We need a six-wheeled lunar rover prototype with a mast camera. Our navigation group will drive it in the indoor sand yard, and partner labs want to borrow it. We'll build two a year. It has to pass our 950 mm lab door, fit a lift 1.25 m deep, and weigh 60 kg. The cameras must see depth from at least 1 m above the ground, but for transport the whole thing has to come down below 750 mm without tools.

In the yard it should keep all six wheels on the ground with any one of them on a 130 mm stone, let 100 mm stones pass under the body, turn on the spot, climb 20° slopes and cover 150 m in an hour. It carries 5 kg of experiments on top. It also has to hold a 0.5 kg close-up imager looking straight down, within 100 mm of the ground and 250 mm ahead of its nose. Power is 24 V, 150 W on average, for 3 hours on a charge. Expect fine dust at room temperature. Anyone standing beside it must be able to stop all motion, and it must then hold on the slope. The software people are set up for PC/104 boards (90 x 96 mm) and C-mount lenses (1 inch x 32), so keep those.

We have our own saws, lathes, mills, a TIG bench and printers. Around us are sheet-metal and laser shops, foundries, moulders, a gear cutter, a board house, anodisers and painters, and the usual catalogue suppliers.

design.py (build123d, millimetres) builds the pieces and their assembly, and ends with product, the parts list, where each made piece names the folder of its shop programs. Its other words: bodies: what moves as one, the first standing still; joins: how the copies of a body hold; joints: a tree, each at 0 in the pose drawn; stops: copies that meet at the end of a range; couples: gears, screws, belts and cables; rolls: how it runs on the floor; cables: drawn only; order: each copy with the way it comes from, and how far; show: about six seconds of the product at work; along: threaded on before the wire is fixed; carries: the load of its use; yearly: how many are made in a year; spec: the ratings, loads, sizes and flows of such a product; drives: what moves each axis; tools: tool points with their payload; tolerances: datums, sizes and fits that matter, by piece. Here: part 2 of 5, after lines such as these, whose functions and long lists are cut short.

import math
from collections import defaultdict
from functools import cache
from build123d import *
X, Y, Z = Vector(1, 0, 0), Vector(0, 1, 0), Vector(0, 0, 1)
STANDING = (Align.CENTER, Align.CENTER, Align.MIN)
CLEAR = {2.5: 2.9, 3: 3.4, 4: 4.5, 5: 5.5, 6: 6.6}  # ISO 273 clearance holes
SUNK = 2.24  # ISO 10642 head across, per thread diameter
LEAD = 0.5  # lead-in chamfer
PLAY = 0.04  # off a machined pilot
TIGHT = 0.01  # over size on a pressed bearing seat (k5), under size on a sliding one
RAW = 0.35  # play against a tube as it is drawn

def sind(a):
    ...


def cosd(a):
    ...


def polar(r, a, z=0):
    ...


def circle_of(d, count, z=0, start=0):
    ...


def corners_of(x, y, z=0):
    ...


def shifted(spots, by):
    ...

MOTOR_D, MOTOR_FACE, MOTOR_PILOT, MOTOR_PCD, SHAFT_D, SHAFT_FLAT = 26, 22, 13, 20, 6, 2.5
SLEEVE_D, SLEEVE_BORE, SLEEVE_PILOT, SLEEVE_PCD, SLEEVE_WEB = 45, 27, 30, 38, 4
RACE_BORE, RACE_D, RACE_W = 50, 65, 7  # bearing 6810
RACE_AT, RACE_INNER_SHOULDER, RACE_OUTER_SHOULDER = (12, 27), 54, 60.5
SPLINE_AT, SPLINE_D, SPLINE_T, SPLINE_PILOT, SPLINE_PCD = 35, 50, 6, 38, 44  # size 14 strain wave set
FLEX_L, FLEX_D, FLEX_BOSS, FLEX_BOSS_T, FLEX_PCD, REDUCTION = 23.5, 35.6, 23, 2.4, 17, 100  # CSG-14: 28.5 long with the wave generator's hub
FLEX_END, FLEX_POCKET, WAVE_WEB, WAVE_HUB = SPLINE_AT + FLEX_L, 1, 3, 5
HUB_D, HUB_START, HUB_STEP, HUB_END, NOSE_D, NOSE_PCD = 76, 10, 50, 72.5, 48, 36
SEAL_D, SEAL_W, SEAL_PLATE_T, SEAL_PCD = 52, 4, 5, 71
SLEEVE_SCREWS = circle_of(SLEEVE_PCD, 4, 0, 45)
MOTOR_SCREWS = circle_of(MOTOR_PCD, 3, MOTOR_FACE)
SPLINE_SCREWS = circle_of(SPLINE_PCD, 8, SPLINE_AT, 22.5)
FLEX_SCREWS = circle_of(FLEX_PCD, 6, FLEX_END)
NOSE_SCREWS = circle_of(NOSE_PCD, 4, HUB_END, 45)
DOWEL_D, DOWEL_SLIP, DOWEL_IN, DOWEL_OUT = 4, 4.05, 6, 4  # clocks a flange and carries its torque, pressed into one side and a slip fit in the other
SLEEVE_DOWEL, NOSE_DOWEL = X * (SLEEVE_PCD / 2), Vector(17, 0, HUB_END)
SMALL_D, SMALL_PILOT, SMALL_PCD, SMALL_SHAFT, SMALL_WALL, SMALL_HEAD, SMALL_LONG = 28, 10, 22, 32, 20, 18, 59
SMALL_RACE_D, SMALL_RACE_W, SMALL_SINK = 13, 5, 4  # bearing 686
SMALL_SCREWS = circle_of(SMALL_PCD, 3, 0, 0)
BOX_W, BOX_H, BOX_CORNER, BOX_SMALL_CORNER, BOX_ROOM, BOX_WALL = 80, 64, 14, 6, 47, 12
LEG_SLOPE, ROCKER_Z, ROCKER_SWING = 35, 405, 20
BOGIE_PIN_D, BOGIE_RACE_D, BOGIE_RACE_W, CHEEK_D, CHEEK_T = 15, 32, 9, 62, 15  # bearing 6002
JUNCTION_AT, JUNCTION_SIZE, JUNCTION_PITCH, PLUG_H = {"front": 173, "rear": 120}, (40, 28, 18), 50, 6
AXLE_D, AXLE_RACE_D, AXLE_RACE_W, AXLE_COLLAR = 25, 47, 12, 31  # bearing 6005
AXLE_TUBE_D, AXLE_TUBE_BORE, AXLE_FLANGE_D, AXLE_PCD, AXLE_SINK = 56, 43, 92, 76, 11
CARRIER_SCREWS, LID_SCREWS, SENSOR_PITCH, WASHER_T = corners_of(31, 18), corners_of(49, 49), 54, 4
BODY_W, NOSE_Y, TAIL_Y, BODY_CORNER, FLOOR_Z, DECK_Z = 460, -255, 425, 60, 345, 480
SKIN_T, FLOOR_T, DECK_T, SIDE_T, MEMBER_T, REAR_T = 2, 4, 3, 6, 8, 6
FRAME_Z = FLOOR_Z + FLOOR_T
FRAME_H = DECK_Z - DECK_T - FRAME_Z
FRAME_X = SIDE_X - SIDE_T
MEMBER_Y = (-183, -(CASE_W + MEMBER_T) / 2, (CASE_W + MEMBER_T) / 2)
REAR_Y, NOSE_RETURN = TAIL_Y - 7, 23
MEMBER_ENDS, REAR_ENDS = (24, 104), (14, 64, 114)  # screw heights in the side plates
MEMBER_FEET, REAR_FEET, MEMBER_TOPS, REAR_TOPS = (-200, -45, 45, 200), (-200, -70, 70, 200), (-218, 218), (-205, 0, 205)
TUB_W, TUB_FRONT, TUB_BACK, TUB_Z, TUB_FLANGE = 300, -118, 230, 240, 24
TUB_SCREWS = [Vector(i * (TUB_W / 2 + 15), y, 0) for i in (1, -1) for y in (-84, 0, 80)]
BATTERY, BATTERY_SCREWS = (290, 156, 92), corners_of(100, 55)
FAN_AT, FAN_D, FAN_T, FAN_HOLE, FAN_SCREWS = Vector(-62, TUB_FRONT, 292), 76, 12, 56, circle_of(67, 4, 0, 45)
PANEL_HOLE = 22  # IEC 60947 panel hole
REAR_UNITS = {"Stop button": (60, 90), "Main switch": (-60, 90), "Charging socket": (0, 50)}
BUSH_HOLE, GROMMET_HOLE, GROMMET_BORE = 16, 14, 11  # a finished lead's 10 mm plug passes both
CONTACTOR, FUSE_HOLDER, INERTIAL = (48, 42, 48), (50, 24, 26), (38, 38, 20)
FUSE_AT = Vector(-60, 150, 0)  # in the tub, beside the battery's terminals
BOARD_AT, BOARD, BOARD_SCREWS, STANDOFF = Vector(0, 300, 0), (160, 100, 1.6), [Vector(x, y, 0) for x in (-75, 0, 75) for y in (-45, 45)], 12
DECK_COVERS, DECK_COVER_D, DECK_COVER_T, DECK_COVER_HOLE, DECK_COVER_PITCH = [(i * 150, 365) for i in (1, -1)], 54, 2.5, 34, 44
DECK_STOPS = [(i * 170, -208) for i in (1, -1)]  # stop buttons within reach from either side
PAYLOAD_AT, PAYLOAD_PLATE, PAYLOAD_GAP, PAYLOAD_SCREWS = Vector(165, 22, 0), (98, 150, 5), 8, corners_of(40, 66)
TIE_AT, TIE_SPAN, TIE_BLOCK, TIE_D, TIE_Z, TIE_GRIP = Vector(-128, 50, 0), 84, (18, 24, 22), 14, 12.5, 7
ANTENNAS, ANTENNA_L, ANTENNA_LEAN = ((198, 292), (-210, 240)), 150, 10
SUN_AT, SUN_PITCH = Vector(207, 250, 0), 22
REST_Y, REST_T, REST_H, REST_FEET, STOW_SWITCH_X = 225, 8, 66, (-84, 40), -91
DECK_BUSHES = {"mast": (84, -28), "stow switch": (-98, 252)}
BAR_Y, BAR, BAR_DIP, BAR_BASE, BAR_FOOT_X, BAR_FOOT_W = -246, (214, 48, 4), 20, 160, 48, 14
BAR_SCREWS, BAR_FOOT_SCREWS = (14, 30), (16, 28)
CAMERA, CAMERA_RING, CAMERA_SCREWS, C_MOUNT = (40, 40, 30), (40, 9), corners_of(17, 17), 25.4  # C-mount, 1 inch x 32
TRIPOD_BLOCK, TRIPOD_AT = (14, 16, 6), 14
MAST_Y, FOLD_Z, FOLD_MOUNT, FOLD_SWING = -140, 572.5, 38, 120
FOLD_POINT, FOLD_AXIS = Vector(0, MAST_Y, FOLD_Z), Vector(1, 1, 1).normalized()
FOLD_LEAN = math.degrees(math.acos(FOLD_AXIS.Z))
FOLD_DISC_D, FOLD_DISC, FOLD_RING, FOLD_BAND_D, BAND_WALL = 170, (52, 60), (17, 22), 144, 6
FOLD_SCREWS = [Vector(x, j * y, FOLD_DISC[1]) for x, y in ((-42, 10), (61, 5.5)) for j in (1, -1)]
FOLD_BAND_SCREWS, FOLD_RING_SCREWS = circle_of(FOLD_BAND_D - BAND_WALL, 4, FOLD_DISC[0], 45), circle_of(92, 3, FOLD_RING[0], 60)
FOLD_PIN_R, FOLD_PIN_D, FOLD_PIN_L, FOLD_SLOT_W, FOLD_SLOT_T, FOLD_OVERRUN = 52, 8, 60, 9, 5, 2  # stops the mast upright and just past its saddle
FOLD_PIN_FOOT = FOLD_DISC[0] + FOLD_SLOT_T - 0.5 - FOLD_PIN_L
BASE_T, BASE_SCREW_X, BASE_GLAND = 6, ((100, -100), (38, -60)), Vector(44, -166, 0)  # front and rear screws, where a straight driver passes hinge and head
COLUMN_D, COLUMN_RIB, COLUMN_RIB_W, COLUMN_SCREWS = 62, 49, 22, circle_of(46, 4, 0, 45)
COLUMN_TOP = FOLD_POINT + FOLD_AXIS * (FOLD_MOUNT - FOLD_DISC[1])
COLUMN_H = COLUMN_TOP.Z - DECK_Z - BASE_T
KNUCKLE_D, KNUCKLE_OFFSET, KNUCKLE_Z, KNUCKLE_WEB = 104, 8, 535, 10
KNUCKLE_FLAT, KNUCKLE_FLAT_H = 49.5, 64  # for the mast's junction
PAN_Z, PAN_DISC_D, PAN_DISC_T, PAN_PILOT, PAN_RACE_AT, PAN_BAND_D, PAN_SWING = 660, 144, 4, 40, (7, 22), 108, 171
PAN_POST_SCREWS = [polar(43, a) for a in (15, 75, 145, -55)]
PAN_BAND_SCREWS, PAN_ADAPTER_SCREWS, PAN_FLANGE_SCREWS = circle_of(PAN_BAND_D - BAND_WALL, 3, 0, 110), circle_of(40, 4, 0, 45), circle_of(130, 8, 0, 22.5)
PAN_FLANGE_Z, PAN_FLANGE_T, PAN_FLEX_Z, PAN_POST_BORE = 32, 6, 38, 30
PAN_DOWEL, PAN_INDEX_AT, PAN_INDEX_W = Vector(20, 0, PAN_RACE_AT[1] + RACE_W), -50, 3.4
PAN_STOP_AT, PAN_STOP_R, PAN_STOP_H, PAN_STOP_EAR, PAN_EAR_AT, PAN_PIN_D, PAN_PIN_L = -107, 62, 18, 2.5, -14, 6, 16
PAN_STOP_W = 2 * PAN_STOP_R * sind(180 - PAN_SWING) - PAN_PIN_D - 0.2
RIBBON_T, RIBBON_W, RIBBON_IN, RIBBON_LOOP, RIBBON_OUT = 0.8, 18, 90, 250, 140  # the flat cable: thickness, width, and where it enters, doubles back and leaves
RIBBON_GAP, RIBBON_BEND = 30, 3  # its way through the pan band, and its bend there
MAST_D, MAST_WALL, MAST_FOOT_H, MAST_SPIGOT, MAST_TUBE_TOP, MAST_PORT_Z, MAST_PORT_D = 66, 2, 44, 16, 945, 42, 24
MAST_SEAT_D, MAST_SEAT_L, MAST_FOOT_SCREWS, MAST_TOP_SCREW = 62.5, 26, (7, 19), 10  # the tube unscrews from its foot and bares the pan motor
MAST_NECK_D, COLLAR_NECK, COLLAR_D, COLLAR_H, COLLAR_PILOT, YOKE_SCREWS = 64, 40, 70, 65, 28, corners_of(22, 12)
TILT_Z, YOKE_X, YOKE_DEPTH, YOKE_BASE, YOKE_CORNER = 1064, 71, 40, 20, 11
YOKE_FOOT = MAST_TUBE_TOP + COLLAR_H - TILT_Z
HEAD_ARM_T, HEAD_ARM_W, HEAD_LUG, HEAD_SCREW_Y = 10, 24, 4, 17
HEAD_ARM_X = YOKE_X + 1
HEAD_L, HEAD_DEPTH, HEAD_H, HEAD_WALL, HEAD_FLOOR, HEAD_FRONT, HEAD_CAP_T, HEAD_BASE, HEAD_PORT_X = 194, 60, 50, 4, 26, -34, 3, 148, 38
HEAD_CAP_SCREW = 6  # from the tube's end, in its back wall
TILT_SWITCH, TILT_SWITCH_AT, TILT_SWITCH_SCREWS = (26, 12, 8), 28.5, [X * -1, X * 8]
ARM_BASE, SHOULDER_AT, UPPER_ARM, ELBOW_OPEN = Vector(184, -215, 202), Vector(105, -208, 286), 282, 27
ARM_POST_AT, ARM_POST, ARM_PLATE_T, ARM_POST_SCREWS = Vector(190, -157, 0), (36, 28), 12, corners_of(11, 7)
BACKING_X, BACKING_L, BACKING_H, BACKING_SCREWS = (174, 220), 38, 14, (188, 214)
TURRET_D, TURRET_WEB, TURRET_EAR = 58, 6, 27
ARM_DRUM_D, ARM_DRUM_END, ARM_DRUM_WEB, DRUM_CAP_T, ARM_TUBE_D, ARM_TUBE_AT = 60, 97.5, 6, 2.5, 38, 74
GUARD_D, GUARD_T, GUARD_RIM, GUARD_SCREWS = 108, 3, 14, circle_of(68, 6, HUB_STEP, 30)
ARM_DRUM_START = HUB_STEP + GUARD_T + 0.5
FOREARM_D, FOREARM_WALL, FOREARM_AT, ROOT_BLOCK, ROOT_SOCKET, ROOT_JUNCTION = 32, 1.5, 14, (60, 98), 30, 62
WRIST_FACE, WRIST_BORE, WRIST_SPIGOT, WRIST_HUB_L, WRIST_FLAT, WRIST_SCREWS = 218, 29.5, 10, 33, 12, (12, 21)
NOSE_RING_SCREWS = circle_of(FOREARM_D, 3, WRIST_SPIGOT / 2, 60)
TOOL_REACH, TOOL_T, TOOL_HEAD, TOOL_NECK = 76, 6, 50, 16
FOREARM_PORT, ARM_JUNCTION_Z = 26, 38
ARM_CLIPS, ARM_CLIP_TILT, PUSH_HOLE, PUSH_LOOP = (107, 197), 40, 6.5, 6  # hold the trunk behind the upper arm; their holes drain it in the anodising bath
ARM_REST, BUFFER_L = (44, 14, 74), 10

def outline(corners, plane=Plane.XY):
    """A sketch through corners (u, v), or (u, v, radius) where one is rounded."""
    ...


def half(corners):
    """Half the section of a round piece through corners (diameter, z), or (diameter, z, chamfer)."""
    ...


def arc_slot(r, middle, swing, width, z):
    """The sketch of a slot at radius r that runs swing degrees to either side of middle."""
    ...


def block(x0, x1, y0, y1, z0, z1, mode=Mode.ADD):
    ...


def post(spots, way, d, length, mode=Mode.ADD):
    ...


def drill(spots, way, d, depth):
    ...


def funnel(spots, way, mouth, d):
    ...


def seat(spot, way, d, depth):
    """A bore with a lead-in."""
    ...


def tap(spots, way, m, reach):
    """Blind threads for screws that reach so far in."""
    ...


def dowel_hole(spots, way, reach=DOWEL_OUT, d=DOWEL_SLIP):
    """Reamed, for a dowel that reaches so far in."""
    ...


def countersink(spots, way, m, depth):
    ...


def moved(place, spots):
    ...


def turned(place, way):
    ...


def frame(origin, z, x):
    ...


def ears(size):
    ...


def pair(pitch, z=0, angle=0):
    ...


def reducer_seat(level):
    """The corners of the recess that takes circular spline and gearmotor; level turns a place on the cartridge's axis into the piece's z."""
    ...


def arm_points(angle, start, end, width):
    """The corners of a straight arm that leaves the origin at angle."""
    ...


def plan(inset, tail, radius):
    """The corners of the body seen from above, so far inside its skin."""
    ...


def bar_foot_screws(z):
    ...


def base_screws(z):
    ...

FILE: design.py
def deck_screws(z):
    return [*(Vector(x, y, z) for x in MEMBER_TOPS for y in MEMBER_Y), *(Vector(x, REAR_Y, z) for x in REAR_TOPS)]


def make_deck():
    covers = [Vector(c) for c in DECK_COVERS]
    with BuildPart() as deck:
        extrude(outline(plan(0, TAIL_Y, 2 * SKIN_T)), DECK_T, Z)
        countersink(deck_screws(DECK_T), -Z, 3, DECK_T)
        drill(covers, Z, DECK_COVER_HOLE, DECK_T)
        drill([*(c + s for c in covers for s in pair(DECK_COVER_PITCH)), *shifted(PAYLOAD_SCREWS, PAYLOAD_AT)], Z, 3, DECK_T)
        drill([*base_screws(0), *shifted(pair(TIE_SPAN), TIE_AT), *((x, REST_Y, 0) for x in REST_FEET)], Z, CLEAR[4], DECK_T)
        drill([*bar_foot_screws(0), *shifted(pair(SUN_PITCH, 0, 90), SUN_AT)], Z, CLEAR[3], DECK_T)
        drill(ANTENNAS, Z, CLEAR[6], DECK_T)
        drill(DECK_STOPS, Z, PANEL_HOLE + 0.4, DECK_T)
        drill([SUN_AT], Z, 10, DECK_T)
        drill([*DECK_BUSHES.values(), BASE_GLAND], Z, BUSH_HOLE, DECK_T)
    return deck.part


def make_side_plate():
    """x to the rear, y up from the floor."""
    front, pivot = NOSE_Y + BODY_CORNER + 4, Vector(0, ROCKER_Z - FRAME_Z, 0)
    with BuildPart() as plate:
        block(front, TAIL_Y, 0, FRAME_H, 0, SIDE_T)
        drill([pivot], Z, AXLE_TUBE_D + 0.4, SIDE_T)
        drill(shifted(circle_of(AXLE_PCD, 4, 0, 45), pivot), Z, 5, SIDE_T)
        drill([(y, h, 0) for y in MEMBER_Y for h in MEMBER_ENDS], Z, CLEAR[4], SIDE_T)
        for z, way in ((0, Z), (SIDE_T, -Z)):  # flush heads where the rear steering housing swings past; either face may be the outer one
            countersink([(REAR_Y, h, z) for h in REAR_ENDS], way, 3, SIDE_T)
    return plate.part


def make_cross_member():
    pivot, mid = Vector(0, ROCKER_Z - FRAME_Z, 0), MEMBER_T / 2
    with BuildPart() as member:
        with BuildSketch():
            with Locations((0, FRAME_H / 2)):
                Rectangle(2 * FRAME_X, FRAME_H)
                with GridLocations(256, 0, 2, 1):
                    RectangleRounded(154, FRAME_H - 30, 12, mode=Mode.SUBTRACT)
        extrude(amount=MEMBER_T)
        drill([pivot], Z, AXLE_TUBE_D + 0.4, MEMBER_T)
        drill([*shifted(CARRIER_SCREWS, pivot), *((x, BACKING_H / 2, 0) for x in BACKING_SCREWS)], Z, CLEAR[5], MEMBER_T)
        for side in (1, -1):
            tap([(side * FRAME_X, h, mid) for h in MEMBER_ENDS], X * -side, 4, 10)
        tap([(x, 0, mid) for x in MEMBER_FEET], Y, 4, 6)
        tap([(x, FRAME_H, mid) for row in BASE_SCREW_X for x in row], -Y, 4, 7)
        tap([(x, FRAME_H, mid) for x in MEMBER_TOPS], -Y, 3, 7)
    return member.part


def make_rear_plate():
    mid = REAR_T / 2
    with BuildPart() as plate:
        with BuildSketch():
            with Locations((0, FRAME_H / 2)):
                Rectangle(2 * FRAME_X, FRAME_H)
                with GridLocations(300, 0, 2, 1), GridLocations(16, 0, 7, 1):  # air outlets
                    SlotOverall(84, 7, rotation=90, mode=Mode.SUBTRACT)
        extrude(amount=REAR_T)
        drill(REAR_UNITS.values(), Z, PANEL_HOLE + 0.4, REAR_T)
        for side in (1, -1):
            tap([(side * FRAME_X, h, mid) for h in REAR_ENDS], X * -side, 3, 6)
        tap([(x, 0, mid) for x in REAR_FEET], Y, 3, 6)
        tap([(x, FRAME_H, mid) for x in REAR_TOPS], -Y, 3, 7)
    return plate.part


def make_nose_panel():
    """Bent sheet, standing on z = 0."""
    back = NOSE_Y + BODY_CORNER + NOSE_RETURN
    with BuildPart() as panel:
        extrude(outline(plan(0, back, 2 * SKIN_T)), DECK_Z - DECK_T - FLOOR_Z, Z)
        extrude(outline(plan(SKIN_T, back + 1, SKIN_T)), DECK_Z - FLOOR_Z, Z, mode=Mode.SUBTRACT)
        for side in (1, -1):
            drill([(side * BODY_W / 2, MEMBER_Y[0], FLOOR_T + h) for h in MEMBER_ENDS], X * -side, CLEAR[4], SKIN_T)
    return panel.part


def fan_frame(z):
    return frame(FAN_AT - Z * z, -Y, X)


def make_belly_tub():
    """Bent sheet, standing on z = 0. The fan blows filtered air in, so air only leaves by the open corners."""
    t, bend, depth, side = SKIN_T, 2 * SKIN_T, FLOOR_Z - TUB_Z, TUB_W / 2
    lip, wall = side + TUB_FLANGE, depth - 1
    hat = [(side, 0, bend), (side, depth - t, t), (lip, depth - t), (lip, depth), (side - t, depth, bend), (side - t, t, t)]
    ends = [(TUB_BACK, 0, bend), (TUB_BACK, wall), (TUB_BACK - t, wall), (TUB_BACK - t, t, t), (TUB_FRONT + t, t, t), (TUB_FRONT + t, wall), (TUB_FRONT, wall), (TUB_FRONT, 0, bend)]
    with BuildPart() as tub:
        extrude(outline([*hat, *((-c[0], *c[1:]) for c in reversed(hat))], Plane.XZ.offset(-TUB_FRONT - bend)), TUB_BACK - TUB_FRONT - 2 * bend, Y)
        extrude(outline(ends, Plane.YZ.offset(bend - side)), TUB_W - 2 * bend, X)
        drill(shifted(TUB_SCREWS, Z * depth), -Z, CLEAR[4], t)
        drill(BATTERY_SCREWS, Z, CLEAR[5], t)
        drill(shifted(ears(FUSE_HOLDER), FUSE_AT), Z, CLEAR[4], t)
        drill(moved(fan_frame(TUB_Z), [(0, 0, 0)]), Y, FAN_HOLE, t)
        drill(moved(fan_frame(TUB_Z), FAN_SCREWS), Y, CLEAR[3], t)
    return tub.part


def make_power_board():
    with BuildPart() as board:
        Box(*BOARD, align=STANDING)
        drill(BOARD_SCREWS, Z, 3.2, BOARD[2])
    return board.part


# Deck fittings

def make_deck_cover():
    with BuildPart() as cover:
        revolve(half([(0, -2), (DECK_COVER_HOLE - 0.5, -2, LEAD), (DECK_COVER_HOLE - 0.5, 0), (DECK_COVER_D, 0), (DECK_COVER_D, DECK_COVER_T, LEAD), (0, DECK_COVER_T)]), Axis.Z)
        countersink(pair(DECK_COVER_PITCH, DECK_COVER_T), -Z, 3, DECK_COVER_T)
    return cover.part


def make_payload_plate():
    length, width, t = PAYLOAD_PLATE
    with BuildPart() as plate:
        with BuildSketch():
            RectangleRounded(length, width, 2)
        extrude(amount=t)
        countersink(shifted(PAYLOAD_SCREWS, Z * t), -Z, 3, t)
    return plate.part


def make_tie_block():
    length, width, height = TIE_BLOCK
    with BuildPart() as lug:
        with BuildSketch():
            RectangleRounded(length, width, 2)
        extrude(amount=height)
        seat((length / 2, 0, TIE_Z), -X, TIE_D, TIE_GRIP - 3)
        tap([(0, 0, 0)], Z, 4, 5)
    return lug.part


def tie_bar_length():
    return TIE_SPAN - TIE_BLOCK[0] + 2 * (TIE_GRIP - 3) - 0.4


def make_tie_bar():
    end = tie_bar_length() / 2
    with BuildPart() as bar:
        revolve(half([(0, -end), (TIE_D - 0.06, -end, LEAD), (TIE_D - 0.06, end, LEAD), (0, end)]), Axis.Z)
    return bar.part


def make_mast_rest():
    """Saddle for the stowed mast."""
    left, right = STOW_SWITCH_X - 13, 56
    with BuildPart() as rest:
        extrude(outline([(left + 8, 0), (right, 0), (right - 16, REST_H, 3), (left + 40, REST_H), (left + 26, REST_H + 4), (left, REST_H + 4), (left, REST_H - 6),
                         (left + 26, 30, 8), (left + 8, 14)]), REST_T, Z)
        drill([(0, FOLD_Z - DECK_Z, 0)], Z, MAST_D + 0.6, REST_T)
        drill([(-40, 32, 0), (6, 30, 0)], Z, 34, REST_T)
        tap([(x, 0, REST_T / 2) for x in REST_FEET], Y, 4, 7)
        tap([(STOW_SWITCH_X, REST_H + 4, REST_T / 2)], -Y, 4, 7)
    return rest.part


def camera_holes(spot, way, up, t):
    drill([spot], way, CAMERA_RING[0] + 0.4, t)
    drill(moved(frame(spot, way, up), CAMERA_SCREWS), way, CLEAR[2.5], t)


def bar_screws(z):
    return [Vector(i * BAR_FOOT_X, y, z) for i in (1, -1) for y in BAR_SCREWS]


def make_camera_bar():
    length, height, t = BAR
    with BuildPart() as bar:
        extrude(outline([(-length / 2, 0), (-38, 0), (-38, 3), (38, 3), (38, 0), (length / 2, 0), (length / 2, height, 1), (-length / 2, height, 1)]), t, Z)
        for side in (1, -1):
            camera_holes(Vector(side * BAR_BASE / 2, height / 2, 0), Z, Y, t)
        countersink(bar_screws(t), -Z, 3, t)
    return bar.part


def make_bar_foot():
    """x to the rear from the bar's lower edge, y up from the deck."""
    up, back = polar(1, 90 + BAR_DIP), polar(1, BAR_DIP)
    edge = Vector(0, 2, 0)
    toe, top = edge - up * (2 / cosd(BAR_DIP)), edge + up * 38
    with BuildPart() as foot:
        extrude(outline([(toe.X, 0), (34, 0), (34, 14), (top.X + 14, top.Y + 3), (top.X, top.Y)], Plane.XY.offset(-BAR_FOOT_W / 2)), BAR_FOOT_W, Z)
        tap([edge + up * along for along in BAR_SCREWS], back, 3, 6)
        tap([(along, 0, 0) for along in BAR_FOOT_SCREWS], Y, 3, 7)
    return foot.part


def make_tripod_block():
    length, width, t = TRIPOD_BLOCK
    with BuildPart() as pad:
        with BuildSketch():
            RectangleRounded(length, width, 1)
        extrude(amount=t)
        countersink([(0, 0, t)], -Z, 3, t)
    return pad.part


# Mast

def column_frame():
    """On the base plate under the column, x toward the rib."""
    return frame((COLUMN_TOP.X, COLUMN_TOP.Y, DECK_Z + BASE_T), Z, (-1, -1, 0))


def fold_frame():
    """The hinge's cartridge: z down its axis, x uphill."""
    return frame(FOLD_POINT + FOLD_AXIS * FOLD_MOUNT, -FOLD_AXIS, (-1, -1, 2))


def knuckle_frame():
    return frame(FOLD_POINT, Z, (1, 1, 0))


def column_screws():
    return [*COLUMN_SCREWS, Vector((COLUMN_D / 2 + COLUMN_RIB) / 2, 0, 0)]


def make_mast_base():
    front, rear = (-min(row) for row in BASE_SCREW_X)
    left = [(front + 12, MEMBER_Y[0] - 10, 8), (rear + 6, MEMBER_Y[1] + 9, 8)]
    with BuildPart() as base:
        extrude(outline([*left, *((-x, y, r) for x, y, r in reversed(left))]), BASE_T, Z)
        drill(base_screws(0), Z, CLEAR[4], BASE_T)
        countersink([(s.X, s.Y, 0) for s in moved(column_frame(), column_screws())], Z, 5, BASE_T)
        drill([BASE_GLAND], Z, BUSH_HOLE, BASE_T)
    return base.part


def column_blank():
    top = COLUMN_H + 41
    with BuildPart() as blank:
        revolve(half([(34, 0), (COLUMN_D, 0, LEAD), (COLUMN_D, top), (0, top), (0, 24), (34, 24)]), Axis.Z)
    return blank.part


def make_mast_column():
    hinge = column_frame().inverse() * fold_frame()
    down, face = turned(hinge, Z), moved(hinge, [(0, 0, FOLD_DISC[1])])[0]
    with BuildPart() as column:
        add(column_blank())
        split(bisect_by=Plane(face, z_dir=down))
        seat(face, down, NOSE_D, HUB_END - FOLD_DISC[1] + 0.5)
        tap(moved(hinge, FOLD_SCREWS[:2]), down, 4, 8)
        tap(COLUMN_SCREWS, Z, 5, 10)
    return column.part


def make_column_rib():
    """x from the column's axis, y up."""
    slope, inner = math.tan(math.radians(FOLD_LEAN)), COLUMN_D / 2 + 0.1
    hinge = Rot(-90, 0, 0) * column_frame().inverse() * fold_frame()
    with BuildPart() as rib:
        extrude(outline([(inner, 0), (COLUMN_RIB, 0), (COLUMN_RIB, COLUMN_H + (COLUMN_RIB - 2) * slope), (COLUMN_RIB - 2, COLUMN_H + (COLUMN_RIB - 2) * slope),
                         (inner, COLUMN_H + inner * slope)], Plane.XY.offset(-COLUMN_RIB_W / 2)), COLUMN_RIB_W, Z)
        tap(moved(hinge, FOLD_SCREWS[2:]), turned(hinge, Z), 4, 8)
        tap(column_screws()[-1:], Y, 5, 10)
    return rib.part


def make_fold_ring():
    back, front = FOLD_RING
    with BuildPart() as ring:
        revolve(half([(HUB_D + 2, back), (FOLD_DISC_D, back, LEAD), (FOLD_DISC_D, front, LEAD), (HUB_D + 2, front)]), Axis.Z)
        drill(FOLD_RING_SCREWS, Z, CLEAR[4], front - back)
        seat((FOLD_PIN_R, 0, back), Z, FOLD_PIN_D, front - back)
    return ring.part


def make_fold_band():
    inside, start = FOLD_BAND_D - 2 * BAND_WALL, FOLD_RING[1] + 0.8
    with BuildPart() as band:
        revolve(half([(inside, start), (FOLD_BAND_D, start), (FOLD_BAND_D, FOLD_DISC[0]), (inside, FOLD_DISC[0])]), Axis.Z)
        tap(FOLD_BAND_SCREWS, -Z, 3, 8)
    return band.part


def knuckle_blank():
    with BuildPart() as blank:
        post([(KNUCKLE_OFFSET, 0, KNUCKLE_Z - FOLD_Z)], Z, KNUCKLE_D, PAN_Z - KNUCKLE_Z)
    return blank.part


def knuckle_junction():
    """Upright on the flat at the knuckle's back."""
    return frame(FOLD_POINT + polar(KNUCKLE_OFFSET, 45) + Vector(0, KNUCKLE_FLAT, PAN_Z - FOLD_Z - KNUCKLE_FLAT_H / 2), Y, Z)


def make_mast_knuckle():
    """Origin where the hinge's axis meets the pan axis."""
    hinge, top = knuckle_frame().inverse() * fold_frame(), PAN_Z - FOLD_Z
    up, flat = -turned(hinge, Z), knuckle_frame().inverse() * knuckle_junction()
    face, mount, back = moved(hinge, [(0, 0, FOLD_RING[0]), (0, 0, 0), (0, 0, -KNUCKLE_WEB)])
    with BuildPart() as knuckle:
        add(knuckle_blank())
        split(bisect_by=Plane(face, z_dir=up))
        drill([face], up, HUB_D + 2, FOLD_RING[0])
        seat(mount, up, SLEEVE_PILOT, KNUCKLE_WEB)
        drill([back], up, BOX_ROOM, KNUCKLE_D)
        drill(moved(hinge, SLEEVE_SCREWS), up, CLEAR[4], KNUCKLE_WEB)
        dowel_hole(moved(hinge, [SLEEVE_DOWEL]), up)
        tap(moved(hinge, FOLD_RING_SCREWS), up, 4, 7)
        seat(moved(hinge, [(FOLD_PIN_R, 0, FOLD_RING[0])])[0], up, FOLD_PIN_D - 2 * TIGHT, FOLD_RING[0] - FOLD_PIN_FOOT + 1)
        with Locations(flat):
            Box(KNUCKLE_FLAT_H, KNUCKLE_D, KNUCKLE_WEB, align=STANDING, mode=Mode.SUBTRACT)
        tap(moved(flat, pair(JUNCTION_PITCH)), -turned(flat, Z), 3, 5)
        seat((0, 0, top), -Z, PAN_PILOT, 14)
        tap(moved(Pos(0, 0, top) * Rot(0, 0, -45), PAN_POST_SCREWS), -Z, 4, 8)
    return knuckle.part


def make_pan_post():
    """From the knuckle's top, like the pan hub, adapter, band and mast foot."""
    race, top = RACE_BORE + TIGHT, PAN_RACE_AT[1] + RACE_W
    with BuildPart() as pillar:
        revolve(half([(PAN_POST_BORE, -3), (PAN_PILOT - PLAY, -3, LEAD), (PAN_PILOT - PLAY, 0), (PAN_DISC_D, 0, LEAD), (PAN_DISC_D, PAN_DISC_T, LEAD),
                      (RACE_INNER_SHOULDER, PAN_DISC_T), (RACE_INNER_SHOULDER, PAN_RACE_AT[0]), (race, PAN_RACE_AT[0]), (race, top, LEAD), (PAN_POST_BORE, top, LEAD)]), Axis.Z)
        countersink(shifted(PAN_POST_SCREWS, Z * PAN_DISC_T), -Z, 4, PAN_DISC_T)
        countersink(PAN_BAND_SCREWS, Z, 3, PAN_DISC_T)
        countersink([polar(PAN_STOP_R, PAN_STOP_AT)], Z, 4, PAN_DISC_T)
        tap(shifted(PAN_ADAPTER_SCREWS, Z * top), -Z, 4, 10)
        dowel_hole([PAN_DOWEL], -Z, DOWEL_IN, DOWEL_D)
    return pillar.part


def make_pan_spacer():
    """Between the inner rings, so that the pair is pressed on and clamped without load on its balls."""
    width, bore = PAN_RACE_AT[1] - PAN_RACE_AT[0] - RACE_W, RACE_BORE + 0.2
    with BuildPart() as spacer:
        revolve(half([(bore, 0, 0.3), (RACE_INNER_SHOULDER, 0), (RACE_INNER_SHOULDER, width), (bore, width, 0.3)]), Axis.Z)
    return spacer.part


def pan_ear_screws(angle=0):
    return [polar(PAN_BAND_D / 2 + PAN_STOP_EAR, angle + PAN_EAR_AT, PAN_DISC_T + z) for z in (6, 12)]


def make_pan_stop():
    """Stands on the pan post's disc at +x. One screw from below holds it, and its ear on the band keeps it from turning."""
    inner = PAN_BAND_D / 2
    with BuildPart() as stop:
        with BuildSketch(Plane.XY.offset(PAN_DISC_T)) as sketch:
            Polygon(*arm_points(0, inner - 2, PAN_STOP_R + 6, PAN_STOP_W), align=None)
            with Locations(Location(polar(inner, PAN_EAR_AT), PAN_EAR_AT)), Locations((0, 3)):
                Rectangle(2 * PAN_STOP_EAR, 16)
            Circle(inner + 0.05, mode=Mode.SUBTRACT)
            fillet(sketch.vertices().sort_by_distance((inner + PAN_STOP_EAR, -PAN_STOP_W / 2, 0))[0], 2.3)
        extrude(amount=PAN_STOP_H)
        tap([(PAN_STOP_R, 0, PAN_DISC_T)], Z, 4, 8)
        drill(pan_ear_screws(), -polar(1, PAN_EAR_AT), CLEAR[2.5], 2 * PAN_STOP_EAR)
    return stop.part


def ribbon_slot(z):
    """Where the flat cable climbs from the hub through both flanges."""
    return arc_slot(HUB_D / 2 + 3, RIBBON_OUT, 13, 5, z)


def make_pan_hub():
    bottom, flange = PAN_DISC_T + 0.8, PAN_FLANGE_Z - PAN_FLANGE_T
    with BuildPart() as hub:
        revolve(half([(RACE_OUTER_SHOULDER, bottom), (HUB_D, bottom, LEAD), (HUB_D, flange), (PAN_DISC_D, flange, LEAD), (PAN_DISC_D, PAN_FLANGE_Z, LEAD),
                      (RACE_D, PAN_FLANGE_Z, LEAD), (RACE_D, PAN_RACE_AT[0]), (RACE_OUTER_SHOULDER, PAN_RACE_AT[0])]), Axis.Z)
        drill(shifted(PAN_FLANGE_SCREWS, Z * flange), Z, 4, PAN_FLANGE_T)
        extrude(ribbon_slot(flange), PAN_FLANGE_T, Z, mode=Mode.SUBTRACT)
        seat(polar(PAN_STOP_R, PAN_STOP_AT + 180, PAN_FLANGE_Z), -Z, PAN_PIN_D, PAN_FLANGE_T)  # for the stop pin
    return hub.part


def make_pan_adapter():
    """Keeps the upper pan bearing on its post and carries the flexspline."""
    bottom, top = PAN_RACE_AT[1] + RACE_W, PAN_FLEX_Z + FLEX_POCKET
    with BuildPart() as adapter:
        revolve(half([(0, bottom - 3), (PAN_POST_BORE - PLAY, bottom - 3, LEAD), (PAN_POST_BORE - PLAY, bottom), (RACE_INNER_SHOULDER, bottom), (RACE_INNER_SHOULDER, top, LEAD),
                      (FLEX_BOSS, top, LEAD), (FLEX_BOSS, PAN_FLEX_Z), (0, PAN_FLEX_Z)]), Axis.Z)
        drill(shifted(PAN_ADAPTER_SCREWS, Z * top), -Z, CLEAR[4], top - bottom)
        drill(shifted(PAN_ADAPTER_SCREWS, Z * top), -Z, 8, 4)
        dowel_hole([PAN_DOWEL], Z)
        drill(circle_of(FLEX_PCD, 6, PAN_FLEX_Z), -Z, 4, PAN_FLEX_Z - bottom + 3)
    return adapter.part


def make_pan_band():
    inside, top = PAN_BAND_D - 2 * BAND_WALL, PAN_FLANGE_Z - PAN_FLANGE_T - 0.8
    with BuildPart() as band:
        revolve(half([(inside, PAN_DISC_T), (PAN_BAND_D, PAN_DISC_T), (PAN_BAND_D, top), (inside, top)]), Axis.Z)
        block(0, RIBBON_GAP, 30, PAN_BAND_D, 0, PAN_DISC_T + RIBBON_W + 0.5, Mode.SUBTRACT)  # the flat cable comes in here
        drill(pan_ear_screws(PAN_STOP_AT), -polar(1, PAN_STOP_AT + PAN_EAR_AT), 2.5, 2 * BAND_WALL)
        tap(shifted(PAN_BAND_SCREWS, Z * PAN_DISC_T), Z, 3, 6)
    return band.part


def pan_level(z):
    """Where a place on the pan drive's axis lies above the knuckle's top."""
    return PAN_FLEX_Z + FLEX_END - z


def mast_screws(z):
    return [polar(MAST_D / 2, a, z) for a in (30, 150)]


def mast_tube_screws():
    return [spot for z in (*MAST_FOOT_SCREWS, mast_tube_length() - MAST_TOP_SCREW) for spot in mast_screws(z)]


def mast_junction():
    return Pos(0, 52, PAN_FLANGE_Z + PAN_FLANGE_T)


def make_mast_foot():
    race, z, flange, tube = PAN_RACE_AT[1] + RACE_W, PAN_FLANGE_Z, PAN_FLANGE_Z + PAN_FLANGE_T, PAN_FLANGE_Z + MAST_FOOT_H
    spigot, top, motor = MAST_SEAT_D - PLAY, tube + MAST_SEAT_L, pan_level(MOTOR_FACE)
    with BuildPart() as foot:
        revolve(half([(RACE_OUTER_SHOULDER, race), (RACE_D - PLAY, race, LEAD), (RACE_D - PLAY, z), (PAN_DISC_D, z, LEAD), (PAN_DISC_D, flange, LEAD), (MAST_NECK_D + 3, flange), (MAST_NECK_D, flange + 1.5),
                      (MAST_NECK_D, tube), (spigot, tube), (spigot, top, 0.8), (54, top), (54, motor), *reversed(reducer_seat(pan_level)), (53, pan_level(SPLINE_AT)),
                      (53, z + 10), (57, z + 10), (57, z), (RACE_OUTER_SHOULDER, z)]), Axis.Z)
        countersink(shifted(PAN_FLANGE_SCREWS, Z * flange), -Z, 4, PAN_FLANGE_T)
        drill([(s.X, s.Y, motor) for s in SPLINE_SCREWS], -Z, 3, SPLINE_AT - MOTOR_FACE)
        drill([(s.X, s.Y, motor) for s in MOTOR_SCREWS], -Z, CLEAR[3], SLEEVE_WEB)
        drill(moved(mast_junction(), pair(JUNCTION_PITCH)), -Z, 3, PAN_FLANGE_T)
        extrude(ribbon_slot(z), PAN_FLANGE_T, Z, mode=Mode.SUBTRACT)
        with BuildSketch(Plane.XY.offset(z)):
            with Locations(Location(polar(PAN_DISC_D / 2, PAN_INDEX_AT), PAN_INDEX_AT)):
                SlotOverall(2 * PAN_INDEX_W - 1, PAN_INDEX_W)
        extrude(amount=PAN_FLANGE_T, mode=Mode.SUBTRACT)
        for spot in (s for along in MAST_FOOT_SCREWS for s in mast_screws(tube + along)):
            drill([spot], -Vector(spot.X, spot.Y), 3, 8)
    return foot.part


def mast_tube_length():
    return MAST_TUBE_TOP - PAN_Z - PAN_FLANGE_Z - MAST_FOOT_H


def make_mast_tube():
    with BuildPart() as tube:
        with BuildSketch():
            Circle(MAST_D / 2)
            Circle(MAST_D / 2 - MAST_WALL, mode=Mode.SUBTRACT)
        extrude(amount=mast_tube_length())
        seat((0, 0, 0), Z, MAST_SEAT_D, MAST_SEAT_L + 1)
        drill([(0, MAST_D / 2, MAST_PORT_Z)], -Y, MAST_PORT_D, 8)  # cable port
        for spot in mast_tube_screws():
            drill([spot], -Vector(spot.X, spot.Y), CLEAR[3], 4)
    return tube.part


def make_mast_collar():
    spigot, neck = MAST_D - 2 * MAST_WALL - RAW, COLLAR_NECK
    with BuildPart() as collar:
        revolve(half([(52, -MAST_SPIGOT), (spigot, -MAST_SPIGOT, 0.8), (spigot, 0), (MAST_NECK_D, 0), (MAST_NECK_D, neck), (COLLAR_D - 2, neck, LEAD), (COLLAR_D - 2, neck + 9),
                      (COLLAR_D, neck + 9, LEAD), (COLLAR_D, COLLAR_H, LEAD), (COLLAR_PILOT - PLAY, COLLAR_H), (COLLAR_PILOT - PLAY, COLLAR_H + 3, LEAD),
                      (22, COLLAR_H + 3, LEAD), (22, neck + 6), (40, neck + 6), (52, neck)]), Axis.Z)
        tap(shifted(YOKE_SCREWS, Z * COLLAR_H), -Z, 4, 10)
        for spot in mast_screws(-MAST_TOP_SCREW):
            drill([spot], -Vector(spot.X, spot.Y), 3, 8)
    return collar.part


# Head

def small_seat(at):
    """The wall between a small gearmotor, whose frame is at, and the bearing of its shaft."""
    way, (face, outside) = turned(at, Z), moved(at, [(0, 0, 0), (0, 0, SMALL_WALL)])
    drill([face], way, SMALL_PILOT, SMALL_WALL)
    seat(outside, -way, SMALL_RACE_D - TIGHT, SMALL_RACE_W)
    drill(moved(at, SMALL_SCREWS), way, CLEAR[2.5], SMALL_WALL)
    drill(moved(at, shifted(SMALL_SCREWS, Z * SMALL_WALL)), -way, 5.2, SMALL_SINK)


def trunnion(side):
    return frame(X * (side * (YOKE_X - SMALL_WALL)), X * side, -Z)


def tilt_switch():
    """On the yoke's left arm, under the head arm's hub; x runs down."""
    return frame((YOKE_X, 0, -TILT_SWITCH_AT), X, -Z)

def make_yoke():
    inner, base, r = YOKE_X - SMALL_WALL, YOKE_FOOT + YOKE_BASE, YOKE_DEPTH / 2
    with BuildPart() as yoke:
        extrude(outline([(-YOKE_X + YOKE_CORNER, YOKE_FOOT), (YOKE_X, YOKE_FOOT), (YOKE_X, 0), (inner, 0), (inner, base, 6.5), (-inner, base, 6.5), (-inner, 0), (-YOKE_X, 0),
                         (-YOKE_X, YOKE_FOOT + YOKE_CORNER)], Plane.XZ.offset(-r)), YOKE_DEPTH, -Y)
        for side in (1, -1):
            post([X * (side * inner)], X * side, YOKE_DEPTH, SMALL_WALL)
            small_seat(trunnion(side))
        seat((0, 0, YOKE_FOOT), Z, COLLAR_PILOT, YOKE_BASE)
        drill(shifted(YOKE_SCREWS, Z * base), -Z, CLEAR[4], YOKE_BASE)
        drill(shifted(YOKE_SCREWS, Z * base), -Z, 8, 5)
        drill([(x, -r, YOKE_FOOT + YOKE_BASE / 2) for x in (-29, 0, 29)], Y, 4.5, 3.5)
        tap(moved(tilt_switch(), TILT_SWITCH_SCREWS), -X, 2.5, 4)
    return yoke.part


def make_head_arm():
    """x to the rear, y up from the tilt axis."""
    r, lug, wide = HEAD_ARM_W / 2, HEAD_FLOOR - HEAD_LUG, HEAD_SCREW_Y + 4
    with BuildPart() as arm:
        extrude(outline([(r, 0), (r, lug, 2.1), (wide, lug), (wide, HEAD_FLOOR), (-wide, HEAD_FLOOR), (-wide, lug), (-r, lug, 2.1), (-r, 0)]), HEAD_ARM_T, Z)
        post([(0, 0, 0)], Z, HEAD_ARM_W, HEAD_ARM_T)
        drill([(0, 0, 0)], Z, SHAFT_D, HEAD_ARM_T)
        drill([(0, -r, HEAD_ARM_T / 2)], Y, 4, r)
        drill([(i * HEAD_SCREW_Y, HEAD_FLOOR, HEAD_ARM_T / 2) for i in (1, -1)], -Y, CLEAR[3], HEAD_LUG + 2)
    return arm.part


def head_screws(z):
    return corners_of(HEAD_ARM_X + HEAD_ARM_T / 2, HEAD_SCREW_Y, z)


def head_ports():
    return [Vector(i * HEAD_PORT_X, 14, HEAD_FLOOR) for i in (1, -1)]


def head_middle():
    return Vector(0, HEAD_FRONT + HEAD_DEPTH / 2, HEAD_FLOOR + HEAD_H / 2)


def head_cap_screws():
    return [head_middle() + Vector(i * (HEAD_L / 2 - HEAD_CAP_SCREW), HEAD_DEPTH / 2, 0) for i in (1, -1)]


def make_head_tube():
    with BuildPart() as tube:
        with BuildSketch(Plane(head_middle(), x_dir=Y, z_dir=X)):
            RectangleRounded(HEAD_DEPTH, HEAD_H, 1)
            Rectangle(HEAD_DEPTH - 2 * HEAD_WALL, HEAD_H - 2 * HEAD_WALL, mode=Mode.SUBTRACT)
        extrude(amount=HEAD_L / 2, both=True)
        for side in (1, -1):
            camera_holes(Vector(side * HEAD_BASE / 2, HEAD_FRONT, head_middle().Z), Y, Z, HEAD_WALL)
        drill(head_screws(HEAD_FLOOR), Z, 3, HEAD_WALL)
        drill(head_ports(), Z, GROMMET_HOLE, HEAD_WALL)
        countersink(head_cap_screws(), -Y, 3, HEAD_WALL)
    return tube.part


def make_head_cap():
    """x to the rear; one screw into its lug holds it."""
    back = (HEAD_DEPTH - RAW) / 2 - HEAD_WALL
    with BuildPart() as cap:
        with BuildSketch():
            RectangleRounded(HEAD_DEPTH, HEAD_H, 1)
        extrude(amount=HEAD_CAP_T)
        with BuildSketch():
            RectangleRounded(HEAD_DEPTH - 2 * HEAD_WALL - RAW, HEAD_H - 2 * HEAD_WALL - RAW, 2)
        extrude(amount=-2.5)
        with BuildSketch():
            with Locations((back - 6, 0)):
                RectangleRounded(12, 16, 2)
        extrude(amount=-HEAD_CAP_SCREW - 5)
        tap([(back, 0, -HEAD_CAP_SCREW)], -X, 3, 6)
    return cap.part


# Arm

def post_junction():
    """Upright on the post's back, where a hand reaches its plugs from below and from the side."""
    return frame((0, ARM_POST[1] / 2, ARM_JUNCTION_Z), Y, Z)


def make_arm_post():
    height = FLOOR_Z - ARM_BASE.Z
    with BuildPart() as pillar:
        Box(*ARM_POST, height, align=STANDING)
        tap(ARM_POST_SCREWS, Z, 5, 8)
        tap(shifted(ARM_POST_SCREWS, Z * height), -Z, 5, 8)
        tap(moved(post_junction(), pair(JUNCTION_PITCH)), -Y, 3, 5)
    return pillar.part


def make_arm_backing():
    """On the floor over the arm's post; it leads the arm's moment into the front cross member. Origin on the post's axis"""
    left, right = (x - ARM_POST_AT.X for x in BACKING_X)
    front = MEMBER_Y[0] + MEMBER_T / 2 - ARM_POST_AT.Y
    with BuildPart() as backing:
        block(left, right, front, front + BACKING_L, 0, BACKING_H)
        drill(ARM_POST_SCREWS, Z, CLEAR[5], BACKING_H)
        tap([(x - ARM_POST_AT.X, front, BACKING_H / 2) for x in BACKING_SCREWS], Y, 5, 8)
    return backing.part


def post_offset():
    return Vector(ARM_POST_AT.X - ARM_BASE.X, ARM_POST_AT.Y - ARM_BASE.Y, 0)


def make_arm_foot():
    """Under the base joint's sleeve, its top at z = 0."""
    offset = post_offset()
    with BuildPart() as foot:
        with BuildSketch():
            with BuildLine():
                CenterArc((0, 0), TURRET_EAR, 180, 180)
                Polyline((TURRET_EAR, 0), (offset.X + ARM_POST[0] / 2, offset.Y + ARM_POST[1] / 2), (offset.X - ARM_POST[0] / 2 - 4, offset.Y + ARM_POST[1] / 2), (-TURRET_EAR, 0))
            make_face()
        extrude(amount=ARM_PLATE_T, dir=-Z)
        seat((0, 0, 0), -Z, SLEEVE_PILOT, ARM_PLATE_T)
        drill(SLEEVE_SCREWS, -Z, CLEAR[4], ARM_PLATE_T)
        dowel_hole([SLEEVE_DOWEL], -Z)
        drill(shifted(ARM_POST_SCREWS, offset), -Z, CLEAR[5], ARM_PLATE_T)
    return foot.part


def turret_top():
    return SHOULDER_AT.Z - ARM_BASE.Z + TURRET_EAR


def make_shoulder_bracket():
    """In the base joint's frame: a cup over its nose and an ear for the shoulder's sleeve."""
    axis, bottom, top = SHOULDER_AT - ARM_BASE, HUB_STEP + 1, turret_top()
    with BuildPart() as bracket:
        with BuildSketch(Plane.XY.offset(bottom)) as sketch:
            Circle(TURRET_D / 2)
            with Locations(((axis.X - TURRET_EAR) / 2, axis.Y + ARM_PLATE_T / 2)):
                Rectangle(TURRET_EAR - axis.X, ARM_PLATE_T)
            fillet([v for v in sketch.vertices() if axis.X < v.X < 0], 8.5)
        extrude(amount=top - bottom)
        extrude(outline([(TURRET_D, bottom), (TURRET_D, top), (axis.X - TURRET_EAR, top, 20), (axis.X - TURRET_EAR, bottom, 20)], Plane.XZ), TURRET_D, both=True, mode=Mode.INTERSECT)
        seat((0, 0, bottom), Z, NOSE_D, HUB_END - bottom)
        drill([(0, 0, HUB_END + TURRET_WEB)], Z, 44, top)
        drill(NOSE_SCREWS, Z, CLEAR[4], TURRET_WEB)
        dowel_hole([NOSE_DOWEL], Z, TURRET_WEB)
        seat(axis, Y, SLEEVE_PILOT, ARM_PLATE_T)
        drill(moved(frame(axis, -Y, X), SLEEVE_SCREWS), Y, CLEAR[4], ARM_PLATE_T)
        dowel_hole([axis + SLEEVE_DOWEL], Y)
    return bracket.part


def arm_drum_blank():
    """With stock in the hub's seat, which is bored after welding."""
    web, rough = HUB_END + ARM_DRUM_WEB, NOSE_D - 2
    with BuildPart() as blank:
        revolve(half([(rough, ARM_DRUM_START), (ARM_DRUM_D, ARM_DRUM_START, LEAD), (ARM_DRUM_D, ARM_DRUM_END), (NOSE_D, ARM_DRUM_END, LEAD), (NOSE_D, web), (0, web),
                      (0, HUB_END - 0.5), (rough, HUB_END - 0.5)]), Axis.Z)
    return blank.part


def make_arm_drum():
    with BuildPart() as drum:
        add(arm_drum_blank())
        seat((0, 0, ARM_DRUM_START), Z, NOSE_D, HUB_END - ARM_DRUM_START)
        drill(NOSE_SCREWS, Z, CLEAR[4], ARM_DRUM_WEB)
        dowel_hole([NOSE_DOWEL], Z, ARM_DRUM_WEB)
        drill([(0, 0, HUB_END)], Z, 4, ARM_DRUM_WEB)
    return drum.part


def make_drum_cap():
    """Its slotted face at z = 0."""
    back = HUB_END + ARM_DRUM_WEB - ARM_DRUM_END - DRUM_CAP_T + 0.2
    with BuildPart() as cap:
        revolve(half([(0, back), (14, back, LEAD), (14, -DRUM_CAP_T - 3), (NOSE_D - 0.2, -DRUM_CAP_T - 3, LEAD), (NOSE_D - 0.2, -DRUM_CAP_T), (ARM_DRUM_D, -DRUM_CAP_T), (ARM_DRUM_D, 0, LEAD), (0, 0)]), Axis.Z)
        drill([(0, 0, 0)], -Z, CLEAR[4], -back)
        drill([(0, 0, 0)], -Z, 9, 6)
        block(0, ARM_DRUM_D, -1.1, 1.1, -2, 0, Mode.SUBTRACT)
    return cap.part


def make_guard_ring():
    """Keeps the cables out of a joint of the arm."""
    face, back = HUB_STEP + GUARD_T, HUB_STEP - GUARD_RIM
    with BuildPart() as ring:
        revolve(half([(NOSE_D + 0.5, HUB_STEP), (HUB_D + 1, HUB_STEP), (HUB_D + 1, HUB_STEP - 6), (GUARD_D - 6, HUB_STEP - 6), (GUARD_D - 6, back), (GUARD_D, back, LEAD),
                      (GUARD_D, HUB_STEP - 3, 1), (HUB_D + 6, HUB_STEP - 3), (HUB_D + 6, face, LEAD), (NOSE_D + 0.5, face)]), Axis.Z)
        drill(GUARD_SCREWS, Z, CLEAR[3], GUARD_T)
    return ring.part


def arm_clips():
    """On the upper arm tube's back, z outward and x along it."""
    out = Vector(0, sind(ARM_CLIP_TILT), -cosd(ARM_CLIP_TILT))
    return [frame(X * x + out * (ARM_TUBE_D / 2), out, X) for x in ARM_CLIPS]


def make_upper_arm_tube():
    """From the shoulder's axis to the elbow's, coped to both drums."""
    with BuildPart() as tube:
        with BuildSketch(Plane.YZ):
            Circle(ARM_TUBE_D / 2)
            Circle(ARM_TUBE_D / 2 - 2, mode=Mode.SUBTRACT)
        extrude(amount=UPPER_ARM)
        drill([(x, 0, -ARM_TUBE_D) for x in (0, UPPER_ARM)], Z, ARM_DRUM_D, 2 * ARM_TUBE_D)
        for clip in arm_clips():
            drill([clip.position], -turned(clip, Z), PUSH_HOLE, 5)
    return tube.part


def root_screw():
    return Vector(ROOT_BLOCK[1] - ROOT_SOCKET / 2, 0, FOREARM_AT + 20)


def root_junction():
    return frame((ROOT_JUNCTION, 0, -ARM_PLATE_T), -Z, X)


def make_forearm_root():
    """In the elbow's frame, x along the forearm."""
    start, end, wide = *ROOT_BLOCK, 20
    with BuildPart() as root:
        with BuildSketch() as sketch:
            Circle(TURRET_EAR)
            Polygon(*arm_points(0, 0, end, 2 * wide), align=None)
            fillet([v for v in sketch.vertices() if 0 < v.X < start and abs(v.Y) > 1], 15)
        extrude(amount=-ARM_PLATE_T)
        block(start, end, -wide, wide, 0, root_screw().Z)
        seat((end, 0, FOREARM_AT), -X, FOREARM_D + RAW, ROOT_SOCKET)
        seat((0, 0, 0), -Z, SLEEVE_PILOT, ARM_PLATE_T)
        drill(SLEEVE_SCREWS, -Z, CLEAR[4], ARM_PLATE_T)
        dowel_hole([SLEEVE_DOWEL], -Z)
        drill([root_screw()], -Z, 4, 6)
        tap(moved(root_junction(), pair(JUNCTION_PITCH)), Z, 3, 5)
    return root.part


def forearm_length():
    return WRIST_FACE + WRIST_SPIGOT - ROOT_BLOCK[1] + ROOT_SOCKET


def make_forearm_tube():
    """Along x from the floor of its socket."""
    with BuildPart() as tube:
        with BuildSketch(Plane.YZ):
            Circle(FOREARM_D / 2)
            Circle(FOREARM_D / 2 - FOREARM_WALL, mode=Mode.SUBTRACT)
        extrude(amount=forearm_length())
        drill([X * forearm_length()], -X, WRIST_BORE, WRIST_SPIGOT + 1)
        funnel([X * forearm_length()], -X, WRIST_BORE + 0.6, WRIST_BORE)
        drill([(ROOT_SOCKET / 2, 0, FOREARM_D / 2)], -Z, CLEAR[4], 4)
        drill([(ROOT_SOCKET + FOREARM_PORT, 0, -FOREARM_D / 2)], Z, GROMMET_HOLE, 6)
        for spot in NOSE_RING_SCREWS:
            out = Vector(0, -spot.Y, spot.X)
            drill([out + X * (forearm_length() - WRIST_SPIGOT + spot.Z)], -out, CLEAR[3], 4)
    return tube.part


def make_wrist_nose():
    spigot = WRIST_BORE - 2 * PLAY
    with BuildPart() as nose:
        revolve(half([(0, 0), (spigot, 0, LEAD), (spigot, WRIST_SPIGOT), (FOREARM_D, WRIST_SPIGOT), (FOREARM_D, SMALL_WALL, 0.3), (0, SMALL_WALL)]), Axis.Z)
        small_seat(Location())
        for spot in NOSE_RING_SCREWS:
            out = Vector(spot.X, spot.Y).normalized()
            tap([spot - out * (FOREARM_D - spigot) / 2], -out, 3, 5)
    return nose.part


def wrist_blank():
    with BuildPart() as blank:
        revolve(outline([(0, 0), (FOREARM_D / 2, 0), (FOREARM_D / 2, WRIST_HUB_L, 10), (0, WRIST_HUB_L)], Plane.XZ), Axis.Z)
        seat((0, 0, 0), Z, SHAFT_D, SMALL_SHAFT - SMALL_WALL + 1)
    return blank.part


def make_wrist_hub():
    """Its flat faces -x, its set screw +x."""
    with BuildPart() as hub:
        add(wrist_blank())
        block(-FOREARM_D, -WRIST_FLAT, -FOREARM_D, FOREARM_D, 0, WRIST_HUB_L, Mode.SUBTRACT)
        drill([(FOREARM_D / 2, 0, 6)], -X, 4, FOREARM_D / 2)
        tap([(-WRIST_FLAT, 0, along) for along in WRIST_SCREWS], X, 3, 4)
    return hub.part


def tool_spot():
    return Vector(sum(WRIST_SCREWS) / 2, 0, 0) + polar(TOOL_REACH, 90 + ELBOW_OPEN)


def make_tool_link():
    """x along the wrist's axis from its hub's face; the neck stands upright when the arm is stowed."""
    root = Vector(sum(WRIST_SCREWS) / 2, 0, 0)
    with BuildPart() as link:
        with BuildSketch():
            with Locations(root):
                RectangleRounded(20, 16, 3)
            with Locations(Location((root + tool_spot()) / 2, ELBOW_OPEN)):
                Rectangle(TOOL_NECK, TOOL_REACH)
            with Locations(Location(tool_spot(), ELBOW_OPEN)):
                RectangleRounded(TOOL_HEAD, TOOL_HEAD, 4)
        extrude(amount=TOOL_T)
        camera_holes(tool_spot(), Z, polar(1, ELBOW_OPEN), TOOL_T)
        drill([(along, 0, 0) for along in WRIST_SCREWS], Z, CLEAR[3], TOOL_T)
    return link.part


def make_arm_rest():
    """Hangs from z = 0 and carries the buffer that the stowed arm lies against."""
    width, t, drop = ARM_REST
    with BuildPart() as rest:
        extrude(outline([(width / 2, 0), (-width / 2, 0), (-width / 2, -drop, 6), (width / 2, -drop, 6)], Plane.XZ.offset(-t / 2)), t, -Y)
        tap(pair(28), -Z, 4, 6)
        tap([(0, -t / 2, SHOULDER_AT.Z - FLOOR_Z)], Y, 4, 6)
        drill([(i * 16, -t / 2, -38) for i in (1, -1)], Y, 3.4, t)
    return rest.part


# Bought parts, to their outside sizes

def socket(top, across, depth):
    with BuildSketch(Plane.XY.offset(top - depth)) as sketch:
        RegularPolygon(across / 2, 6, major_radius=False)
    extrude(sketch.sketch, depth, Z, mode=Mode.SUBTRACT)


def make_screw(kind, m, length):
    key = {2.5: 2, 3: 2.5, 4: 3, 5: 4, 6: 5}[m]
    with BuildPart() as screw:
        tip = [(0, -length), (m, -length, 0.12 * m)]
        if kind == "Cap":
            revolve(half([*tip, (m, 0), (head := {2.5: 4.5, 3: 5.5, 4: 7, 5: 8.5, 6: 10}[m], 0), (head, m, 0.1 * m), (0, m)]), Axis.Z)
            socket(m, key, 0.55 * m)
        elif kind == "Button":
            revolve(half([*tip, (m, 0), (head := round(1.9 * m, 1), 0), (head, 0.1 * m), (0.8 * head, 0.36 * m), (0.5 * head, 0.55 * m), (0, 0.55 * m)]), Axis.Z)
            socket(0.55 * m, 0.75 * key, 0.35 * m)
        elif kind == "Sunk":
            revolve(half([*tip, (m, (1 - SUNK) * m / 2), (SUNK * m, 0), (0, 0)]), Axis.Z)
            socket(0, 0.8 * key, 0.4 * m)
        else:
            revolve(half([*tip, (m, 0), (0, 0)]), Axis.Z)
            socket(0, m / 2, 0.6 * m)
    return screw.part


def make_ring(bore, outside, width):
    with BuildPart() as ring:
        revolve(half([(bore, 0), (outside, 0), (outside, width), (bore, width)]), Axis.Z)
    return ring.part


BEARINGS = {"6810": (RACE_BORE, 55, RACE_D, RACE_W), "6005": (AXLE_D, 32, AXLE_RACE_D, AXLE_RACE_W),
            "6002": (BOGIE_PIN_D, 20.4, BOGIE_RACE_D, BOGIE_RACE_W), "686": (SHAFT_D, 8.2, SMALL_RACE_D, SMALL_RACE_W)}


def make_inner_ring(size):
    bore, track, _, width = BEARINGS[size]
    with BuildPart() as ring:
        revolve(half([(bore, 0, 0.3), (track, 0), (track, width), (bore, width, 0.3)]), Axis.Z)
    return ring.part


def make_outer_ring(size):
    """With the balls and shields, which stand back from its faces."""
    _, track, outside, width = BEARINGS[size]
    lip = (track + 2 * outside) / 3
    with BuildPart() as ring:
        revolve(half([(track + 0.06, 0.3), (lip, 0.3), (lip, 0), (outside, 0, 0.3), (outside, width, 0.3), (lip, width), (lip, width - 0.3), (track + 0.06, width - 0.3)]), Axis.Z)
    return ring.part


def make_lip_seal():
    with BuildPart() as seal:
        revolve(half([(SLEEVE_D + 1, 0), (SEAL_D, 0), (SEAL_D, SEAL_W), (SEAL_D - 2, SEAL_W), (SEAL_D - 2, 1), (SLEEVE_D + 3, 1), (SLEEVE_D + 2, 3.5), (SLEEVE_D, 3.5), (SLEEVE_D, 2.5)]), Axis.Z)
    return seal.part


def make_gearmotor(length):
    """Planetary stage, motor, brake and encoder, in the cartridge's frame."""
    tail, gears = MOTOR_FACE - length, MOTOR_FACE - 26
    with BuildPart() as motor:
        revolve(half([(0, tail), (MOTOR_D, tail, 0.6), (MOTOR_D, tail + 9), (MOTOR_D - 1, tail + 9), (MOTOR_D - 1, gears), (MOTOR_D, gears), (MOTOR_D, MOTOR_FACE), (MOTOR_PILOT - PLAY, MOTOR_FACE),
                      (MOTOR_PILOT - PLAY, MOTOR_FACE + 2), (SHAFT_D + 0.06, MOTOR_FACE + 2), (SHAFT_D + 0.06, MOTOR_FACE - 12), (0, MOTOR_FACE - 12)]), Axis.Z)
        drill(MOTOR_SCREWS, -Z, 3, 6)
    return motor.part


def shaft_with_flat(start, end, flat):
    with BuildPart() as shaft:
        revolve(half([(0, start), (SHAFT_D - TIGHT, start), (SHAFT_D - TIGHT, end, 0.3), (0, end)]), Axis.Z)
        block(SHAFT_FLAT, SHAFT_D, -SHAFT_D, SHAFT_D, end - flat, end, Mode.SUBTRACT)
    return shaft.part


def make_gearmotor_shaft():
    end = SPLINE_AT + SPLINE_T - WAVE_WEB
    with BuildPart() as shaft:
        add(shaft_with_flat(MOTOR_FACE - 11.9, end, 10))
        drill([(0, 0, end)], -Z, 3, 7)
    return shaft.part


def make_wave_generator():
    front, cam = SPLINE_AT + SPLINE_T, FLEX_D - 1.4
    with BuildPart() as wave:
        revolve(half([(CLEAR[3], front), (cam, front, 0.4), (cam, SPLINE_AT), (14, SPLINE_AT), (14, SPLINE_AT - WAVE_HUB), (CLEAR[3], SPLINE_AT - WAVE_HUB)]), Axis.Z)
        with BuildSketch(Plane.XY.offset(front - WAVE_WEB)):
            Circle(SHAFT_D / 2)
            with Locations((SHAFT_FLAT + 1.01, 0)):
                Rectangle(2, SHAFT_D, mode=Mode.SUBTRACT)
        extrude(amount=-8, mode=Mode.SUBTRACT)
    return wave.part


def make_circular_spline():
    with BuildPart() as spline:
        revolve(half([(FLEX_D + 0.2, SPLINE_AT - 2), (SPLINE_PILOT - PLAY, SPLINE_AT - 2), (SPLINE_PILOT - PLAY, SPLINE_AT), (SPLINE_D - PLAY, SPLINE_AT),
                      (SPLINE_D - PLAY, SPLINE_AT + SPLINE_T, 0.3), (FLEX_D + 0.2, SPLINE_AT + SPLINE_T)]), Axis.Z)
        drill(SPLINE_SCREWS, Z, CLEAR[3], SPLINE_T)
    return spline.part


def make_flexspline():
    floor, boss = FLEX_END - FLEX_BOSS_T, FLEX_BOSS - PLAY
    with BuildPart() as cup:
        revolve(half([(FLEX_D - 1.2, SPLINE_AT), (FLEX_D, SPLINE_AT), (FLEX_D, floor + 0.6), (boss, floor + 0.6), (boss, FLEX_END), (11, FLEX_END), (11, floor), (FLEX_D - 1.2, floor)]), Axis.Z)
        drill(FLEX_SCREWS, -Z, CLEAR[4], FLEX_BOSS_T)
    return cup.part


def small_unit(tail):
    """A flange for the small wall; tail runs from the flange's back to the axis."""
    with BuildPart() as unit:
        revolve(half([(0, -8), (SHAFT_D + 0.06, -8), (SHAFT_D + 0.06, 2), (SMALL_PILOT - PLAY, 2), (SMALL_PILOT - PLAY, 0), (SMALL_D, 0), *tail]), Axis.Z)
        drill(SMALL_SCREWS, -Z, 2.5, 6)
    return unit.part


def make_small_gearmotor():
    return small_unit([(SMALL_D, -SMALL_HEAD, 1), (16, -SMALL_HEAD), (16, -SMALL_LONG, 2.5), (0, -SMALL_LONG)])


def make_potentiometer():
    return small_unit([(SMALL_D, -10, 1), (0, -10)])


def make_small_shaft():
    return shaft_with_flat(-7.9, SMALL_SHAFT, 11)
